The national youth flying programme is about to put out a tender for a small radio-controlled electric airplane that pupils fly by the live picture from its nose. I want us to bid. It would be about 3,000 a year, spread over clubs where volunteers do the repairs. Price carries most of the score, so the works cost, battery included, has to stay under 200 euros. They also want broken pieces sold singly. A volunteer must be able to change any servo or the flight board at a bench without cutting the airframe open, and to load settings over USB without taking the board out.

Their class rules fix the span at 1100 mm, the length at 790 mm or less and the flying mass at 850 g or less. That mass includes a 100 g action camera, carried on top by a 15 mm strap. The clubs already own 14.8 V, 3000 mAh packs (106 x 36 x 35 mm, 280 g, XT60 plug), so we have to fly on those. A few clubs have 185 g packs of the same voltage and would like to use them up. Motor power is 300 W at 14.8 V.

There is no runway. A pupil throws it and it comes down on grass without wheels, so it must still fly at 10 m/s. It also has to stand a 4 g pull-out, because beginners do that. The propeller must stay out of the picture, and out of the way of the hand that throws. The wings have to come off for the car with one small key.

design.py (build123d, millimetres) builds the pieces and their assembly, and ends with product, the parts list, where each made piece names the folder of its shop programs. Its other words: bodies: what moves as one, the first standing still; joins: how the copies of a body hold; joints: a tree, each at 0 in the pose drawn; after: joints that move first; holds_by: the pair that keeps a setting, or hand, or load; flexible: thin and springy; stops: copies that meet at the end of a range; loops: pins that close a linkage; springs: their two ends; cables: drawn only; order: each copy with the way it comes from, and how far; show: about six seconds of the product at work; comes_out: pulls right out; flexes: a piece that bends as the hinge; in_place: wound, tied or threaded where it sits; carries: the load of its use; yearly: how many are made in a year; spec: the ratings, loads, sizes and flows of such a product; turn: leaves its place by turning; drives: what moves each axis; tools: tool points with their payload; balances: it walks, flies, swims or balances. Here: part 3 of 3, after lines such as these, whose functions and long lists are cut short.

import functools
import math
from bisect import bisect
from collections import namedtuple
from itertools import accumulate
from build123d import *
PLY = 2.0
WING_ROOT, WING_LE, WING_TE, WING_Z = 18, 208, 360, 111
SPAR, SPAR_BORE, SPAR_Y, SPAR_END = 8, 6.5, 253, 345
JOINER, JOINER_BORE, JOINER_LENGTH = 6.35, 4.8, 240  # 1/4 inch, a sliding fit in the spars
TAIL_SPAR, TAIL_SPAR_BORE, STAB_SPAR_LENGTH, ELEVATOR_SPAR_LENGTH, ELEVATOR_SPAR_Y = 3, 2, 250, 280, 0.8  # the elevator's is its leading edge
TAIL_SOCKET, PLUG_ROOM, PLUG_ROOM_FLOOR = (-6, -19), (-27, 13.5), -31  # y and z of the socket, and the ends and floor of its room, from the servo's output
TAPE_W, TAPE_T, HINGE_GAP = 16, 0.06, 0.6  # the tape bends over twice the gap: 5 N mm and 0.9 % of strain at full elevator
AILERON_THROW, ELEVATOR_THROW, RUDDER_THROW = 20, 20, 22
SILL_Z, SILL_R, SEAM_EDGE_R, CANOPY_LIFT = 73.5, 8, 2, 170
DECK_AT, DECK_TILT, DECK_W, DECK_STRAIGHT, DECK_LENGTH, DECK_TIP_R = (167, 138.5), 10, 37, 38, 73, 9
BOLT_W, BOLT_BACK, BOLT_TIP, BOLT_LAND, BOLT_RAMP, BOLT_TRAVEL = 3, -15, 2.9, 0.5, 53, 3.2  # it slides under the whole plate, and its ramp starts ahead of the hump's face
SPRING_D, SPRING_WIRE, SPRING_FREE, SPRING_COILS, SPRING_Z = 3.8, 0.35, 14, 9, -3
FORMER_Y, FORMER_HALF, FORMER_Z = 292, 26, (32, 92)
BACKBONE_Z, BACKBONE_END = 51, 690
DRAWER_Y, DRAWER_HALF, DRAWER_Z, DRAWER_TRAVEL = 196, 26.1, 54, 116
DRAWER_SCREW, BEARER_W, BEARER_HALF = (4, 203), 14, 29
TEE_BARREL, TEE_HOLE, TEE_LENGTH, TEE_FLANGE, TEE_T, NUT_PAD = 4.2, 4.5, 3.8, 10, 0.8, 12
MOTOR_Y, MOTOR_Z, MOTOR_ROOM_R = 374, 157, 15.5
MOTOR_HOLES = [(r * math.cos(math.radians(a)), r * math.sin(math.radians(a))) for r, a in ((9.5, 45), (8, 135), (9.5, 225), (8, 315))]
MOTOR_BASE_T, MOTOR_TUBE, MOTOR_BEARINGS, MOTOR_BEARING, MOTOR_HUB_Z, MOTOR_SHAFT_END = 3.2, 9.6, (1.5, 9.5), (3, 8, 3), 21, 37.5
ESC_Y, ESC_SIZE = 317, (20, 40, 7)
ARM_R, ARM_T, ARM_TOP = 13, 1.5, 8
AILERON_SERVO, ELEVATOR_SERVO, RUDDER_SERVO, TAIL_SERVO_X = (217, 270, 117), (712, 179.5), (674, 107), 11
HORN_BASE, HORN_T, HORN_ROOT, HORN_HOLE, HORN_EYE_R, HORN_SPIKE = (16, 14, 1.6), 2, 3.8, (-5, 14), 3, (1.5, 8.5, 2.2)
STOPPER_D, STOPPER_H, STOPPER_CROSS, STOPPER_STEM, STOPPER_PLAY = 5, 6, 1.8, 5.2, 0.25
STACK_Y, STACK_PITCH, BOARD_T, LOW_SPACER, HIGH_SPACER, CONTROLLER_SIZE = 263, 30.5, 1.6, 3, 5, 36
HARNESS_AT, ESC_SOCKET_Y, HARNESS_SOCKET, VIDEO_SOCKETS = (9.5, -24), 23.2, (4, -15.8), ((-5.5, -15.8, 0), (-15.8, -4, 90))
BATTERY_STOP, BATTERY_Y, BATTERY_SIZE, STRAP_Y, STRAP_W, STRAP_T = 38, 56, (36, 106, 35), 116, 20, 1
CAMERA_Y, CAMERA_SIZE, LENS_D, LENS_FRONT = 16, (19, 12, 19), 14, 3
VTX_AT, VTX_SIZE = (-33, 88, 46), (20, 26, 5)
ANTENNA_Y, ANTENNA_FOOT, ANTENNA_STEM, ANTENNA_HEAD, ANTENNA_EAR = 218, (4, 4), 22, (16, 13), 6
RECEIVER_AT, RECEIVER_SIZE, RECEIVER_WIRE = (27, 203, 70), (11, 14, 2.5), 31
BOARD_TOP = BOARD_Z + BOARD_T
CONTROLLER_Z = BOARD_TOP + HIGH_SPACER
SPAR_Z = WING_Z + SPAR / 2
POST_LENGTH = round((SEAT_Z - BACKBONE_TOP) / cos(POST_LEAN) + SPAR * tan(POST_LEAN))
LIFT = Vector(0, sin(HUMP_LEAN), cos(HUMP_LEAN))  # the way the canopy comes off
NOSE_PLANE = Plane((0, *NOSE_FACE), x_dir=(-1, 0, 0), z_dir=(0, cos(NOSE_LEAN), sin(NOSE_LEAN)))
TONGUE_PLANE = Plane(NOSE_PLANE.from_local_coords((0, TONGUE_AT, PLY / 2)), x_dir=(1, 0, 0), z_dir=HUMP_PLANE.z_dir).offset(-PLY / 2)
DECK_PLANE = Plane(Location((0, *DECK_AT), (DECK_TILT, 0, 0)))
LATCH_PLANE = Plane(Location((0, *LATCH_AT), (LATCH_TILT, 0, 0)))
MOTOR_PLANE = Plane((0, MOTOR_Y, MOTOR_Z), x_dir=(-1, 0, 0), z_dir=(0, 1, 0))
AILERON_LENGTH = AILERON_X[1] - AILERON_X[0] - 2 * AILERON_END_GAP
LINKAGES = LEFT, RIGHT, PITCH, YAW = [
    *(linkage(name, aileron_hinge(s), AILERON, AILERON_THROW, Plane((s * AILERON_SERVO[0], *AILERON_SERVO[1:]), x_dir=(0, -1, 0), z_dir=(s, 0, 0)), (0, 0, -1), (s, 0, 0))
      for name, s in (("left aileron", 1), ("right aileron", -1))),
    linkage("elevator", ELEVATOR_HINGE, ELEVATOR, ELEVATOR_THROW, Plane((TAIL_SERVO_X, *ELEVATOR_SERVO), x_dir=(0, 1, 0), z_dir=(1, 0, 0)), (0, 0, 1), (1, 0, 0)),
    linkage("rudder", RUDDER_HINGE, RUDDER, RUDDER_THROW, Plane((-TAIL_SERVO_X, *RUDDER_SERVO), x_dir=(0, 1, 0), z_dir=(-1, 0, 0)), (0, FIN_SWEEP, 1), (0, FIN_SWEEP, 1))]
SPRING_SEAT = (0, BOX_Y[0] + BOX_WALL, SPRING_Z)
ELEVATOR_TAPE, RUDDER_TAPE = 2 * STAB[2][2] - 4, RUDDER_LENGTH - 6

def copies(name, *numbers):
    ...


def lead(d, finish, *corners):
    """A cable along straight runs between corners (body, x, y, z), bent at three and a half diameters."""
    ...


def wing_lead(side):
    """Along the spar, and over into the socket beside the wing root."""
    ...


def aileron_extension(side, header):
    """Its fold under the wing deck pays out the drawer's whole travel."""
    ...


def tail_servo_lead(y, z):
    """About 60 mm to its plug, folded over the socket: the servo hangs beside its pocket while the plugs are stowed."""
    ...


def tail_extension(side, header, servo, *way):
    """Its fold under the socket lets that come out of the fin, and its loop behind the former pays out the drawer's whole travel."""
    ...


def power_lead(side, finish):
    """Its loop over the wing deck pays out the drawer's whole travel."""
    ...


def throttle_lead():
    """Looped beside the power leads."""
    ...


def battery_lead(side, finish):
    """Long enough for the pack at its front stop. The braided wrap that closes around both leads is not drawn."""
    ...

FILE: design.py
def video_lead(socket, lane, *start):
    """Along the right wall and down into the flight controller."""
    x, y = VIDEO_SOCKETS[socket][0], STACK_Y + VIDEO_SOCKETS[socket][1]
    return lead(1.3, "yellow rubber", *(("frame", *p) for p in start), ("frame", lane, 185, 74), ("drawer", x, 232, 79), ("drawer", x, y, 79), ("drawer", x, y, VIDEO_Z + 1.5))


def harness_wire(pin, finish):
    """From the power board's socket over to the flight controller's; both have their pins 1 mm apart."""
    (x0, y0), (x1, y1) = ((x + pin - 4.5, STACK_Y + y) for x, y in (HARNESS_AT, HARNESS_SOCKET))
    return lead(0.7, finish, ("drawer", x0, y0, BOARD_TOP + 4), ("drawer", x0, y0, 75), ("drawer", x1, y1, 75), ("drawer", x1, y1, VIDEO_Z + 1.5))


def foam(folder, finish=None):
    return {"folder": folder, "material": "foam", "finish": finish or RED}


def plywood(folder):
    return {"folder": folder, "material": "plywood", "finish": "maple"}


def carbon(size, bore, length):
    return {"bought": f"pultruded carbon square tube {size} x {size}, {bore} inside, {length} long", "material": "carbon fibre", "finish": "black plastic", "grams": round((size ** 2 - bore ** 2) * length * 0.00155, 1)}


def tape(length):
    return {"bought": f"hinge tape {TAPE_W} wide, {TAPE_T} thick, {length:.0f} long", "material": "PET", "finish": RED, "flexible": True, "grams": round(length * TAPE_W * TAPE_T * 0.0012, 2)}


def thread(male, d, pitch, z0, z1, x=0.0, y=0.0):
    return {"male": male, "d": d, "pitch": pitch, "from": [x, y, z0], "to": [x, y, z1]}


def put(names, way, travel):
    return {"put": names, "from": way, "travel": travel}


def surface_steps(k, link, surface, hinge):
    """Horn into the surface, surface to its place, tape over the hinge line."""
    spar = [put(["Elevator spar-1"], FORE, 10)] * (link is PITCH)
    return [{"group": link.name, "steps": [{"put": [surface]}, *spar, put([f"Horn-{k}"], link.horn.z_dir, 10)]},
            put([f"@{link.name}"], link.hinge.y_dir, 40), put([hinge], link.hinge.z_dir, 10)]


def linkage_steps(k, link, rod):
    """Stopper into the horn, and the rod from the arm through the stopper, where the set screw takes up all tolerances."""
    return [put([f"Rod stopper-{k}"], link.stopper.z_dir, 10), put([f"Stopper nut-{k}"], -link.stopper.z_dir, 4),
            {"put": [rod], "in_place": "threaded"},  # the Z-bend is hooked into the loose arm, which then goes on its spline
            put([f"Set screw-{k}"], link.stopper.z_dir, 6)]


def servo_steps(k, link):
    return [{"put": [f"Servo case-{k}", f"Servo output-{k}"]}, put([f"Servo arm-{k}"], link.servo.z_dir, 8), put([f"Arm screw-{k}"], link.servo.z_dir, 8)]


def tail_servo_steps(k, link, name):
    """A tail servo goes into the closed fin from outside, and comes out again the same way."""
    return [{"group": name, "steps": servo_steps(k, link)}, put([f"@{name}"], link.servo.z_dir, 30)]


def tail_plug_steps(k, link, name):
    """The extension is laid before the halves are closed. Its socket hangs out of the pocket, is plugged there, and is pushed in and down."""
    return [{"group": name, "steps": [{"put": [f"Lead socket-{k}"]}, put([f"Lead plug-{k}"], FORE, 12)]},
            {"put": [f"@{name}"], "path": [[0, 5, 0], [0, 0, -TAIL_SOCKET[1]], link.servo.z_dir * 30]}]


def wing_steps(k, link, side):
    return {"group": f"{side} wing", "steps": [
        {"put": [f"Wing {side}-1"]}, put([f"Wing spar-{k}", f"Wing tab-{k}"], DOWN, 15),
        {"group": f"{side} servo", "steps": servo_steps(k, link)}, put([f"@{side} servo"], DOWN, 25),
        *surface_steps(k, link, f"Aileron {side}-1", f"Aileron hinge-{k}"), *linkage_steps(k, link, f"Aileron rod-{k}")]}


RED, ORANGE, SERVO_LEAD = "#f8404f plastic", "#ff7a12 plastic", "#c8641e rubber"
UP, DOWN, PORT, STARBOARD, FORE, AFT = [0, 0, 1], [0, 0, -1], [1, 0, 0], [-1, 0, 0], [0, -1, 0], [0, 1, 0]
SERVO, MOTOR = "9 g servo 5 V, 0.16 N m, 0.11 s per 60 deg", "brushless outrunner motor 2205, 1850 rpm/V, 14.8 V 25 A"
SERVO_STALL, SERVO_SPEED, VOLTS, MOTOR_KV, CURRENT_LIMIT, UNSCREWED = 0.16, 60 / 0.11, 14.8, 1850, 21, 16 * 360
SURFACES = ["Aileron left-1", "Aileron right-1", "Elevator-1", "Rudder-1"]
TAPES = ["Aileron hinge-1", "Aileron hinge-2", "Elevator hinge-1", "Rudder hinge-1"]
CARRIERS = ["Wing left-1", "Wing right-1", "Stabiliser-1", "Fuselage left-1"]
RODS = ["Aileron rod-1", "Aileron rod-2", "Tail rod-1", "Tail rod-2"]
HALVES = ["Fuselage left-1", "Fuselage right-1"]
FOUR, FIVE = (1, 2, 3, 4), (1, 2, 3, 4, 5)
CONTROLS = list(zip(FOUR, LINKAGES, SURFACES, TAPES, CARRIERS, RODS))
STACK_PARTS = ["Power board-1", "Flight controller-1", "Battery socket-1", "Battery plug-1", "Drive socket-1", "Drive plug-1", *copies("Servo header", *FIVE), *copies("Servo plug", *FIVE),
               *(name for part in ("Stack screw", "Low spacer", "High spacer", "Stack nut") for name in copies(part, *FOUR))]
VIDEO_Z = CONTROLLER_Z + BOARD_T + 1.5


def gearing(link):
    """The horn's radius about the hinge line over the servo arm's."""
    eye = link.hinge.to_local_coords(link.pin)
    return math.hypot(eye.Y, eye.Z) / ARM_R


product = {
    "name": "FPV airplane",
    "yearly": 3000,
    "balances": True,
    "pieces": {
        "Fuselage left": foam("fuselage_left"), "Fuselage right": foam("fuselage_right"),

        "Wing left": foam("wing_left"), "Wing right": foam("wing_right"),
        "Aileron left": foam("aileron_left"), "Aileron right": foam("aileron_right"),
        "Stabiliser": foam("stabiliser"), "Elevator": foam("elevator"), "Rudder": foam("rudder"),
        "Canopy": foam("canopy", "#232323 plastic"),
        "Camera deck": plywood("camera_deck"), "Nose plate": plywood("nose_plate"), "Canopy tongue": plywood("canopy_tongue"),
        "Battery floor": plywood("battery_floor"), "Former": plywood("former"), "Boom former": plywood("boom_former"),
        "Post gusset": plywood("post_gusset"), "Post cheek": plywood("post_cheek"), "Tail seat": plywood("tail_seat"), "Stabiliser plate": plywood("stabiliser_plate"),
        "Wing deck": plywood("wing_deck"), "Joiner cheek": plywood("joiner_cheek"), "Wing tab": plywood("wing_tab"),
        "Motor plate": plywood("motor_plate"), "Nut pad": plywood("nut_pad"), "Drawer": plywood("drawer"), "Drawer bearer": plywood("drawer_bearer"),
        "Drawer rail": {"folder": "drawer_rail", "material": "ABS", "finish": "white plastic"},
        "Backing plate": {"folder": "backing_plate", "material": "ABS", "finish": ORANGE},
        "Horn": {"folder": "horn", "material": "ABS", "finish": ORANGE},
        "Latch housing": {"folder": "latch_housing", "material": "ABS", "finish": ORANGE},
        "Latch cover": {"folder": "latch_cover", "material": "ABS", "finish": ORANGE},
        "Latch keeper": {"folder": "latch_keeper", "material": "ABS", "finish": "black plastic"},
        "Latch bolt": {"folder": "latch_bolt", "material": "acetal (POM)", "finish": "black plastic"},
        "Latch spring": {"folder": "latch_spring", "material": "stainless steel 304"},
        "Aileron rod": {"folder": "aileron_rod", "material": "stainless spring steel 301"},
        "Tail rod": {"folder": "tail_rod", "material": "stainless spring steel 301"},
        "Motor bracket": {"folder": "motor_bracket", "material": "aluminium 5052-H32"},
        "Power board": {"folder": "power_board", "material": "FR4", "finish": "green plastic"},
        "Wing spar": carbon(SPAR, SPAR_BORE, SPAR_END - WING_ROOT), "Wing joiner": carbon(JOINER, JOINER_BORE, JOINER_LENGTH), "Backbone": carbon(SPAR, SPAR_BORE, BACKBONE_END - FORMER_Y),
        "Fin post": carbon(SPAR, SPAR_BORE, POST_LENGTH), "Stabiliser spar": carbon(TAIL_SPAR, TAIL_SPAR_BORE, STAB_SPAR_LENGTH), "Elevator spar": carbon(TAIL_SPAR, TAIL_SPAR_BORE, ELEVATOR_SPAR_LENGTH),
        "Aileron hinge": tape(AILERON_LENGTH - 2), "Elevator hinge": tape(ELEVATOR_TAPE), "Rudder hinge": tape(RUDDER_TAPE),
        "Motor base": {"bought": MOTOR, "material": "aluminium", "finish": "dark grey paint", "grams": 4.5, "threads": [thread(False, 3, 0.5, 0, MOTOR_BASE_T, x, y) for x, y in MOTOR_HOLES]},
        "Motor stator": {"bought": MOTOR, "material": "copper", "finish": "copper", "grams": 11},
        "Motor bearing": {"bought": MOTOR, "material": "steel", "finish": "steel", "grams": 0.7},
        "Motor bell": {"bought": MOTOR, "material": "aluminium", "finish": "dark grey paint", "grams": 12, "threads": [thread(True, 5, 0.8, MOTOR_HUB_Z + 5, MOTOR_SHAFT_END)]},
        "Propeller": {"bought": "two-blade propeller 6 x 4, 5 mm bore", "material": "PC", "finish": "#8c7f80 plastic", "grams": 3.6},
        "Speed controller": {"bought": f"brushless speed controller 40 A, 3 to 4 cells, with low-voltage cut-off and current limit (set to {CURRENT_LIMIT} A)", "finish": "black plastic", "grams": 12},
        "Servo case": {"bought": SERVO, "material": "ABS", "finish": "black plastic", "grams": 8.3},
        "Servo output": {"bought": SERVO, "material": "PA6", "finish": "white plastic", "grams": 0.4, "threads": [thread(False, 2, 0.4, 2, ARM_TOP - 1)]},
        "Servo arm": {"bought": "servo arm, 21 tooth spline", "material": "PA6", "finish": "white plastic", "grams": 0.2},
        "Rod stopper": {"bought": "pushrod linkage stopper for 1 mm wire", "material": "brass", "finish": "nickel", "grams": 0.8,
                        "threads": [thread(False, 3, 0.5, STOPPER_CROSS, STOPPER_H), thread(True, 2, 0.4, -HORN_T - STOPPER_PLAY, -STOPPER_STEM)]},
        "Tee nut": {"bought": "pronged tee nut M3", "material": "steel", "finish": "zinc steel", "grams": 0.7, "threads": [thread(False, 3, 0.5, -TEE_T, TEE_LENGTH)]},
        # Motor, bracket and set screws go in with threadlocker.
        "Wing screw": {"bought": "ISO7380 M3x8"}, "Bracket screw": {"bought": "ISO7380 M3x8"}, "Drawer screw": {"bought": "ISO7380 M3x8"},
        "Motor screw": {"bought": "ISO7380 M3x5"}, "Tail screw": {"bought": "ISO7380 M3x10"}, "Stack screw": {"bought": "ISO7380 M3x18"},
        "Arm screw": {"bought": "ISO7045 M2x5"}, "Set screw": {"bought": "ISO4026 M3x3"}, "Wing washer": {"bought": "ISO7089 M3"},
        "Stopper nut": {"bought": "ISO10511 M2"}, "Stack nut": {"bought": "ISO10511 M3"}, "Propeller nut": {"bought": "ISO7040 M5"},
        "Low spacer": {"bought": "nylon spacer 3.2 x 5 x 3", "material": "PA6", "finish": "black plastic", "grams": 0.04},
        "High spacer": {"bought": "nylon spacer 3.2 x 5 x 5", "material": "PA6", "finish": "black plastic", "grams": 0.07},
        "Tail spacer": {"bought": "nylon spacer 3.2 x 7 x 6", "material": "PA6", "finish": "white plastic", "grams": 0.2},
        "Flight controller": {"bought": "flight controller F405 for 3 to 6 cells, with 5 V 2 A regulator, gyro, accelerometer, barometer and OSD, 30.5 mm pattern (set to start the motor 0.5 s after the throw)", "material": "FR4", "finish": "black plastic", "grams": 7},
        "Receiver": {"bought": "radio receiver 2.4 GHz 5 V, with wire antenna", "material": "FR4", "finish": "dark green plastic", "grams": 1},
        "Servo header": {"bought": "pin header 1 x 3, 2.54 mm", "finish": "black plastic", "grams": 0.15},
        "Servo plug": {"bought": "servo plug JR, 3 pins", "finish": "black plastic", "grams": 0.3},
        "Lead plug": {"bought": "servo plug JR, 3 pins", "finish": "black plastic", "grams": 0.3},
        "Lead socket": {"bought": "servo socket JR, 3 pins, keyed, on an extension lead", "finish": "black plastic", "grams": 0.6},
        "Battery socket": {"bought": "XT60PW-M board connector 60 A", "finish": "yellow plastic", "grams": 3.5},
        "Battery plug": {"bought": "XT60 plug 60 A", "finish": "yellow plastic", "grams": 3.3},
        "Drive socket": {"bought": "XT60-F upright board connector 60 A", "finish": "yellow plastic", "grams": 3.5},
        "Drive plug": {"bought": "XT60 plug 60 A", "finish": "yellow plastic", "grams": 3.3},
        "Battery": {"bought": "lithium polymer battery pack 4S 14.8 V 3000 mAh 25C with balance lead", "finish": "#30507f plastic", "grams": 280},
        "Battery strap": {"bought": "hook-and-loop battery strap 20 wide, rubber-faced", "material": "fabric", "finish": "black fabric", "flexible": True, "grams": 2},
        "Camera": {"bought": "FPV camera 19 mm, 5 V 0.5 W", "finish": "black plastic", "grams": 7},
        "Video transmitter": {"bought": "video transmitter 5.8 GHz 200 mW, 5 V, with U.FL socket", "finish": "dark grey plastic", "grams": 4},
        "Video antenna": {"bought": "video antenna 5.8 GHz, circular polarised, with U.FL lead", "finish": "blue plastic", "grams": 3},
    },
    "bodies": {
        "frame": [],
        "propeller": ["Motor bell-1", "Propeller-1", "Propeller nut-1"],
        **{link.name: [surface, f"Horn-{k}", *["Backing plate-1", "Elevator spar-1"] * (link is PITCH)] for k, link, surface, *_ in CONTROLS},
        **{f"{link.name} arm": [f"Servo output-{k}", f"Servo arm-{k}", f"Arm screw-{k}"] for k, link, *_ in CONTROLS},
        **{f"{link.name} rod": [rod, f"Rod stopper-{k}", f"Set screw-{k}", f"Stopper nut-{k}"] for k, link, *_, rod in CONTROLS},
        "canopy": ["Canopy-1", "Camera deck-1", "Canopy tongue-1", "Latch housing-1", "Latch cover-1", "Latch spring-1"],
        "latch bolt": ["Latch bolt-1"],
        "drawer": ["Drawer-1", *STACK_PARTS],
        "drawer screw": ["Drawer screw-1"],
    },
    "joins": [
        [*HALVES, "glue"],
        *([half, part, "glue"] for half in HALVES for part in ("Battery floor-1", "Former-1", "Boom former-1", "Wing deck-1", "Motor plate-1", "Drawer bearer-1", "Backbone-1", "Fin post-1", "Tail seat-1",
                                                               "Nose plate-1", "Latch keeper-1", "Camera-1", "Servo case-3", "Servo case-4")),  # the servos with contact glue, which peels
        *(["Backbone-1", part, "glue"] for part in ("Former-1", "Boom former-1", "Fin post-1")), ["Fin post-1", "Tail seat-1", "glue"],
        *(join for k, half in zip((1, 2), HALVES) for join in (
            *([f"Post gusset-{k}", part, "glue"] for part in ("Backbone-1", "Fin post-1", half)), *([f"Post cheek-{k}", part, "glue"] for part in ("Fin post-1", "Tail seat-1", half)),
            ["Tail seat-1", f"Tee nut-{k + 5}", "glue"], ["Stabiliser plate-1", f"Tail spacer-{k}", "glue"], ["Wing deck-1", f"Lead socket-{k}", "glue"])),
        *(join for k, half, wing in zip((1, 2), HALVES, CARRIERS) for join in (
            [half, f"Drawer rail-{k}", "glue"], ["Wing deck-1", f"Joiner cheek-{k}", "glue"], [f"Joiner cheek-{k}", "Wing joiner-1", "glue"],
            [wing, f"Wing spar-{k}", "glue"], [wing, f"Wing tab-{k}", "glue"], [wing, f"Servo case-{k}", "glue"])),
        *(join for k, plate in zip(FIVE, ["Wing deck-1"] * 2 + ["Motor plate-1"] * 2 + ["Drawer bearer-1"]) for join in (
            [plate, f"Nut pad-{k}", "glue"], [plate if k == 5 else f"Nut pad-{k}", f"Tee nut-{k}", "glue"])),  # its prongs are pressed in as well
        ["Stabiliser-1", "Stabiliser spar-1", "glue"], ["Stabiliser-1", "Stabiliser plate-1", "glue"], ["Stabiliser spar-1", "Stabiliser plate-1", "glue"],
        *(["Elevator spar-1", part, "glue"] for part in ("Elevator-1", "Elevator hinge-1", "Backing plate-1")), ["Elevator-1", "Backing plate-1", "glue"], ["Horn-3", "Backing plate-1", "glue"],
        *(join for k, link, surface, hinge, carrier, rod in CONTROLS for join in (
            [carrier, hinge, "glue"], [surface, hinge, "glue"], [surface, f"Horn-{k}", "glue"], [f"Servo output-{k}", f"Servo arm-{k}", "press"])),  # a 21-tooth spline
        *(["Canopy-1", part, "glue"] for part in ("Camera deck-1", "Canopy tongue-1", "Latch housing-1")), ["Latch housing-1", "Latch cover-1", "glue"],
        ["Motor bracket-1", "Speed controller-1", "glue"], ["Fuselage right-1", "Video transmitter-1", "glue"], ["Fuselage left-1", "Receiver-1", "glue"],  # double-sided tape
        ["Wing deck-1", "Video antenna-1", "glue"],
        ["Battery strap-1", "Battery-1", "tie"], ["Battery strap-1", "Battery floor-1", "glue"],
        *(["Power board-1", part, "solder"] for part in ("Battery socket-1", "Drive socket-1", *copies("Servo header", *FIVE))),
        *([f"Servo header-{k}", f"Servo plug-{k}", "press"] for k in FIVE), *([f"Lead socket-{k}", f"Lead plug-{k}", "press"] for k in FOUR),
        *([f"{end} socket-1", f"{end} plug-1", "press"] for end in ("Battery", "Drive")),  # spring contacts, parted by hand
    ],
    "joints": [
        {"name": "propeller", "type": "hinge", "on": "frame", "moves": "propeller", "at": MOTOR_PLANE.offset(7).origin, "axis": FORE},
        *({"name": link.name, "type": "hinge", "on": "frame", "moves": link.name, "at": link.hinge.origin, "axis": link.hinge.x_dir, "range": [-link.throw, link.throw], "flexes": hinge}
          for k, link, surface, hinge, *_ in CONTROLS),
        *({"name": f"{link.name} servo", "type": "hinge", "on": "frame", "moves": f"{link.name} arm", "at": link.servo.origin, "axis": link.servo.z_dir} for link in LINKAGES),
        *({"name": f"{link.name} rod", "type": "hinge", "on": link.name, "moves": f"{link.name} rod", "at": link.pin, "axis": link.stopper.z_dir} for link in (LEFT, RIGHT, PITCH)),
        # The rudder's rod has plain pins like the others; the play in their holes lets it lean as on balls
        {"name": "rudder rod", "type": "ball", "on": "rudder", "moves": "rudder rod", "at": YAW.pin, "axis": YAW.stopper.z_dir, "range": {"tilt": [-6, 6], "lean": [-6, 6], "turn": [-25, 25]}},
        {"name": "canopy", "type": "slide", "on": "frame", "moves": "canopy", "at": TONGUE_PLANE.origin, "axis": LIFT, "range": [0, CANOPY_LIFT], "comes_out": True, "after": {"latch": BOLT_TRAVEL},
         "holds_by": ["Latch bolt-1", "Latch keeper-1"]},
        {"name": "latch", "type": "slide", "on": "canopy", "moves": "latch bolt", "at": LATCH_PLANE.from_local_coords((0, BOLT_BACK, SPRING_Z)), "axis": -LATCH_PLANE.y_dir, "range": [0, BOLT_TRAVEL]},
        # The drawer leaves its rails after 79 mm, and is lifted out through the hatch at the end of its range.
        {"name": "drawer", "type": "slide", "on": "frame", "moves": "drawer", "at": [0, STACK_Y, DRAWER_Z + PLY / 2], "axis": FORE, "range": [0, DRAWER_TRAVEL],
         "comes_out": True, "after": {"latch": BOLT_TRAVEL, "canopy": CANOPY_LIFT, "drawer screw": UNSCREWED}, "holds_by": ["Drawer screw-1", "Drawer-1"]},
        {"name": "drawer screw", "type": "screw", "on": "frame", "moves": "drawer screw", "at": [*DRAWER_SCREW, DRAWER_Z], "axis": UP, "pitch": 0.5, "range": [0, UNSCREWED], "comes_out": True},
    ],
    "stops": [{"joint": "drawer", "at": 0, "between": ["Drawer-1", "Former-1"]},
              *({"joint": "latch", "at": at, "between": ["Latch bolt-1", "Latch housing-1"]} for at in (0, BOLT_TRAVEL))],
    "loops": [*({"between": [f"{link.name} arm", f"{link.name} rod"], "at": link.eye, "axis": link.servo.z_dir} for link in (LEFT, RIGHT, PITCH)),
              {"between": ["rudder arm", "rudder rod"], "at": YAW.eye, "axis": YAW.servo.z_dir, "type": "ball"}],
    "springs": [{"copy": "Latch spring-1", "from": ["canopy", LATCH_PLANE.from_local_coords(SPRING_SEAT)], "to": ["latch bolt", LATCH_PLANE.from_local_coords((0, BOLT_BACK, SPRING_Z))]}],
    "drives": [
        {"joint": "propeller", "by": ["Motor base-1", "Motor bell-1"], "rated": 0.11, "peak": 0.12, "speed": MOTOR_KV * VOLTS * 6},
        *({"joint": link.name, "by": [f"Servo case-{k}", f"Servo output-{k}"], "rated": round(SERVO_STALL / 3 * gearing(link), 2),
           "peak": round(SERVO_STALL * gearing(link), 2), "speed": round(SERVO_SPEED / gearing(link))} for k, link, *_ in CONTROLS)],
    "tools": [{"on": "Camera deck-1", "at": DECK_PLANE.from_local_coords((0, -DECK_LENGTH / 2, PLY)), "payload_kg": 0.1}],
    # Rails: 14.8 V, 25 A from the battery through an XT60, the power board's planes and a second XT60 to the speed controller (16 AWG); as on all such airplanes it has no fuse, so its leads are sleeved.
    #        5 V, 5 A from the power board's step-down converter, behind a 3 A fuse, for the servos alone, which take 3 A with all four stalled;
    #        14.8 V, 0.4 A behind a 1 A fuse, by the eight-wire harness to the flight controller, whose own regulator gives 5 V, 2 A.
    # Motor: speed controller, three phase wires; its throttle lead goes to header 3. It senses the rotor from the windings and has no brake.
    # Servos, each with its own driver and potentiometer, and a keyed socket close by: right aileron on header 1, rudder on 2, elevator on 4, left aileron on 5.
    # Receiver, camera and video transmitter: 5 V, 0.7 A and signal from the flight controller's JST SH sockets. Gyro, accelerometer and barometer are on that board.
    # The pack has no protection board of its own: the speed controller cuts at 3.2 V a cell, and the flight controller reads the voltage.
    # Stop: there is no button. Disarming or loss of signal cuts the throttle, and the battery's XT60 cuts everything.
    "cables": [
        battery_lead(-1, "red rubber"), battery_lead(1, "black rubber"), power_lead(1, "red rubber"), power_lead(-1, "black rubber"),
        *(lead(1.8, "black rubber", ("frame", x, ESC_Y + ESC_SIZE[1], 145.5), ("frame", x, MOTOR_Y, 145.5)) for x in (-2.2, 0, 2.2)),
        throttle_lead(), wing_lead(1), wing_lead(-1), aileron_extension(1, 4), aileron_extension(-1, 0), tail_servo_lead(*ELEVATOR_SERVO), tail_servo_lead(*RUDDER_SERVO),
        tail_extension(1, 3, ELEVATOR_SERVO, (695, 118), (695, 69.5), (657, 61)), tail_extension(-1, 1, RUDDER_SERVO, (649, 62)),
        video_lead(0, -17, (-4, CAMERA_Y + CAMERA_SIZE[1], 45), (-4, 35.5, 45), (-4, 36.5, 58), (-24, 80, 62)),
        video_lead(1, -22, (VTX_AT[0] + 3, 101, VTX_AT[2] + VTX_SIZE[0] / 2), (VTX_AT[0] + 3.5, 101, 65)),
        lead(1.4, "black rubber", ("frame", VTX_AT[0] + 4, VTX_AT[1] + VTX_SIZE[1], VTX_AT[2]), ("frame", -29, 150, VTX_AT[2]), ("frame", -27, 172, 70), ("frame", -21, 198, 100),
             ("frame", 0, ANTENNA_Y, 100), ("frame", 0, ANTENNA_Y, WING_Z - ANTENNA_FOOT[1])),
        *(harness_wire(pin, finish) for pin, finish in enumerate(["white rubber"] * 5 + ["black rubber"] * 2 + ["red rubber"], 1)),
        lead(1, "white rubber", ("frame", RECEIVER_AT[0] - RECEIVER_SIZE[2], 206, 66), ("frame", 20, 208, 68), ("frame", 21, 245, 77), ("drawer", 0, 272, 77), ("drawer", 0, 279, 77), ("drawer", 0, 279, VIDEO_Z + 1.5)),
    ],
    "order": [
        {"put": ["Fuselage right-1"]},
        {"group": "wing deck", "steps": [{"put": ["Wing deck-1"]}, put([*copies("Nut pad", 1, 2), *copies("Joiner cheek", 1, 2)], DOWN, 25), put(copies("Tee nut", 1, 2), DOWN, 10), put(copies("Lead socket", 1, 2), UP, 15)]},
        {"group": "motor plate", "steps": [{"put": ["Motor plate-1"]}, put(copies("Nut pad", 3, 4), DOWN, 10), put(copies("Tee nut", 3, 4), DOWN, 10)]},
        {"group": "bearer", "steps": [{"put": ["Drawer bearer-1"]}, put(["Nut pad-5"], UP, 10), put(["Tee nut-5"], DOWN, 10)]},
        {"group": "tail seat", "steps": [{"put": ["Tail seat-1"]}, put(copies("Tee nut", 6, 7), DOWN, 10)]},
        {"group": "backbone", "steps": [{"put": ["Backbone-1"]}, put(["Boom former-1"], FORE, 90), put(["Former-1"], FORE, 10), put(["Fin post-1"], UP, 10),
                                        put(["Post gusset-1", "Post cheek-1"], PORT, 10), put(["Post gusset-2", "Post cheek-2"], STARBOARD, 10), put(["@tail seat"], UP, 10)]},
        put(["Drawer rail-2", "Battery floor-1"], PORT, 70),
        put(["@backbone"], PORT, 70), put(["@wing deck"], PORT, 70), put(["@motor plate"], PORT, 50), put(["@bearer"], PORT, 70),
        {"group": "left half", "steps": [{"put": ["Fuselage left-1"]}, put(["Drawer rail-1"], STARBOARD, 40)]},
        put(["@left half"], PORT, 60),
        put(["Wing joiner-1"], PORT, 170), put(["Nose plate-1"], NOSE_PLANE.z_dir, 30),
        *tail_plug_steps(3, PITCH, "elevator plug"), *tail_plug_steps(4, YAW, "rudder plug"),
        *tail_servo_steps(3, PITCH, "elevator servo"), *tail_servo_steps(4, YAW, "rudder servo"),
        *surface_steps(4, YAW, "Rudder-1", "Rudder hinge-1"), *linkage_steps(4, YAW, "Tail rod-2"),
        {"group": "tailplane", "steps": [{"put": ["Stabiliser-1"]}, put(["Stabiliser spar-1"], DOWN, 15), put(["Stabiliser plate-1"], DOWN, 15), put(copies("Tail spacer", 1, 2), UP, 15),
                                         *surface_steps(3, PITCH, "Elevator-1", "Elevator hinge-1"), put(["Backing plate-1"], UP, 10)]},
        put(["@tailplane"], UP, 40), put(copies("Tail screw", 1, 2), UP, 20), *linkage_steps(3, PITCH, "Tail rod-1"),
        {"group": "drive", "steps": [{"put": ["Motor bracket-1"]}, put(["Motor base-1", "Motor stator-1", *copies("Motor bearing", 1, 2), "Motor bell-1"], AFT, 20),
                                     put(copies("Motor screw", *FOUR), FORE, 10), put(["Speed controller-1"], UP, 20)]},
        put(["@drive"], AFT, 100), put(copies("Bracket screw", 1, 2), UP, 40),
        wing_steps(1, LEFT, "left"), wing_steps(2, RIGHT, "right"), put(["@left wing"], PORT, 130), put(["@right wing"], STARBOARD, 130),
        put(copies("Wing washer", 1, 2), UP, 30), put(copies("Wing screw", 1, 2), UP, 30), put(copies("Lead plug", 1, 2), UP, 20),
        # Camera, transmitter, receiver, drawer and battery go in, and come out again, through the hatch.
        {"put": ["Camera-1"], "path": [[0, 85, 0], [0, 0, 110]]}, {"put": ["Video transmitter-1"], "path": [[20, 0, 0], [0, 0, 110]]},
        {"put": ["Receiver-1"], "path": [[-12, 0, 0], [0, -40, 0], [0, 0, 90]]}, put(["Video antenna-1"], UP, 20),
        {"group": "drawer", "steps": [
            {"group": "power board", "steps": [{"put": ["Power board-1"]}, put(["Battery socket-1", "Drive socket-1", *copies("Servo header", *FIVE)], UP, 15)]},
            {"put": ["Drawer-1"]}, put(copies("Stack screw", *FOUR), DOWN, 20), put(copies("Low spacer", *FOUR), UP, 20), put(["@power board"], UP, 20),
            put(copies("High spacer", *FOUR), UP, 20), put(["Flight controller-1"], UP, 20), put(copies("Stack nut", *FOUR), UP, 10),
            put([*copies("Servo plug", *FIVE), "Drive plug-1"], UP, 15)]},  # they are plugged in with the drawer right out, in the open hatch
        {"put": ["@drawer"], "path": [[0, -DRAWER_TRAVEL, 0], [0, 0, 100]]}, put(["Drawer screw-1"], UP, 80),
        {"put": ["Battery-1"], "path": [[0, 80 - BATTERY_Y, 0], [0, 0, 130]]}, {"put": ["Battery strap-1"], "in_place": "threaded"}, {"put": ["Battery plug-1"], "path": [[0, -40, 0], [0, 0, 90]]},
        {"group": "latch", "steps": [{"put": ["Latch housing-1"]}, {"group": "bolt", "steps": [{"put": ["Latch bolt-1"]}, put(["Latch spring-1"], -LATCH_PLANE.y_dir, 10)]},
                                     put(["@bolt"], -LATCH_PLANE.z_dir, 15), put(["Latch cover-1"], -LATCH_PLANE.z_dir, 10)]},
        {"group": "canopy", "steps": [{"put": ["Canopy-1"]}, put(["Camera deck-1"], DECK_PLANE.z_dir, 15), put(["Canopy tongue-1"], -LIFT, 30), put(["@latch"], LATCH_PLANE.z_dir, 20)]},
        # The keeper is glued in over the bolt of the shut canopy. From then on the sprung bolt rides over it as the canopy is pressed home.
        put(["@canopy"], LIFT, CANOPY_LIFT), put(["Latch keeper-1"], LIFT, 25),
        put(["Propeller-1"], AFT, 25), put(["Propeller nut-1"], AFT, 15),
    ],
    "show": [
        {"move": {"propeller": 1080}, "seconds": 1, "steady": True},
        {"move": {"propeller": 2160, "left aileron": AILERON_THROW, "right aileron": -AILERON_THROW, "rudder": RUDDER_THROW}, "seconds": 1, "steady": True},
        {"move": {"propeller": 3240, "left aileron": -AILERON_THROW, "right aileron": AILERON_THROW, "rudder": -RUDDER_THROW}, "seconds": 1, "steady": True},
        {"move": {"propeller": 4320, "left aileron": 0, "right aileron": 0, "rudder": 0, "elevator": ELEVATOR_THROW}, "seconds": 1, "steady": True},
        {"move": {"propeller": 5400, "elevator": -ELEVATOR_THROW}, "seconds": 1, "steady": True},
        {"move": {"propeller": 6480, "elevator": 0}, "seconds": 1, "steady": True}],
    # In a 4 g pull the wings lift 19 N each, the battery presses with 11 N and a 100 g camera with 4 N.
    "carries": [{"on": ["Battery floor-1"], "newtons": 11}, {"on": ["Camera deck-1"], "newtons": 4}],
    "spec": {"size": [1100, 790, None], "grams": 850, "volts": VOLTS, "watts": 300,
             "loads": [{"on": f"Wing spar-{k}", "newtons": 19, "way": UP, "at": [side * 255, SPAR_Y, SPAR_Z]} for k, side in ((1, 1), (2, -1))]},
}
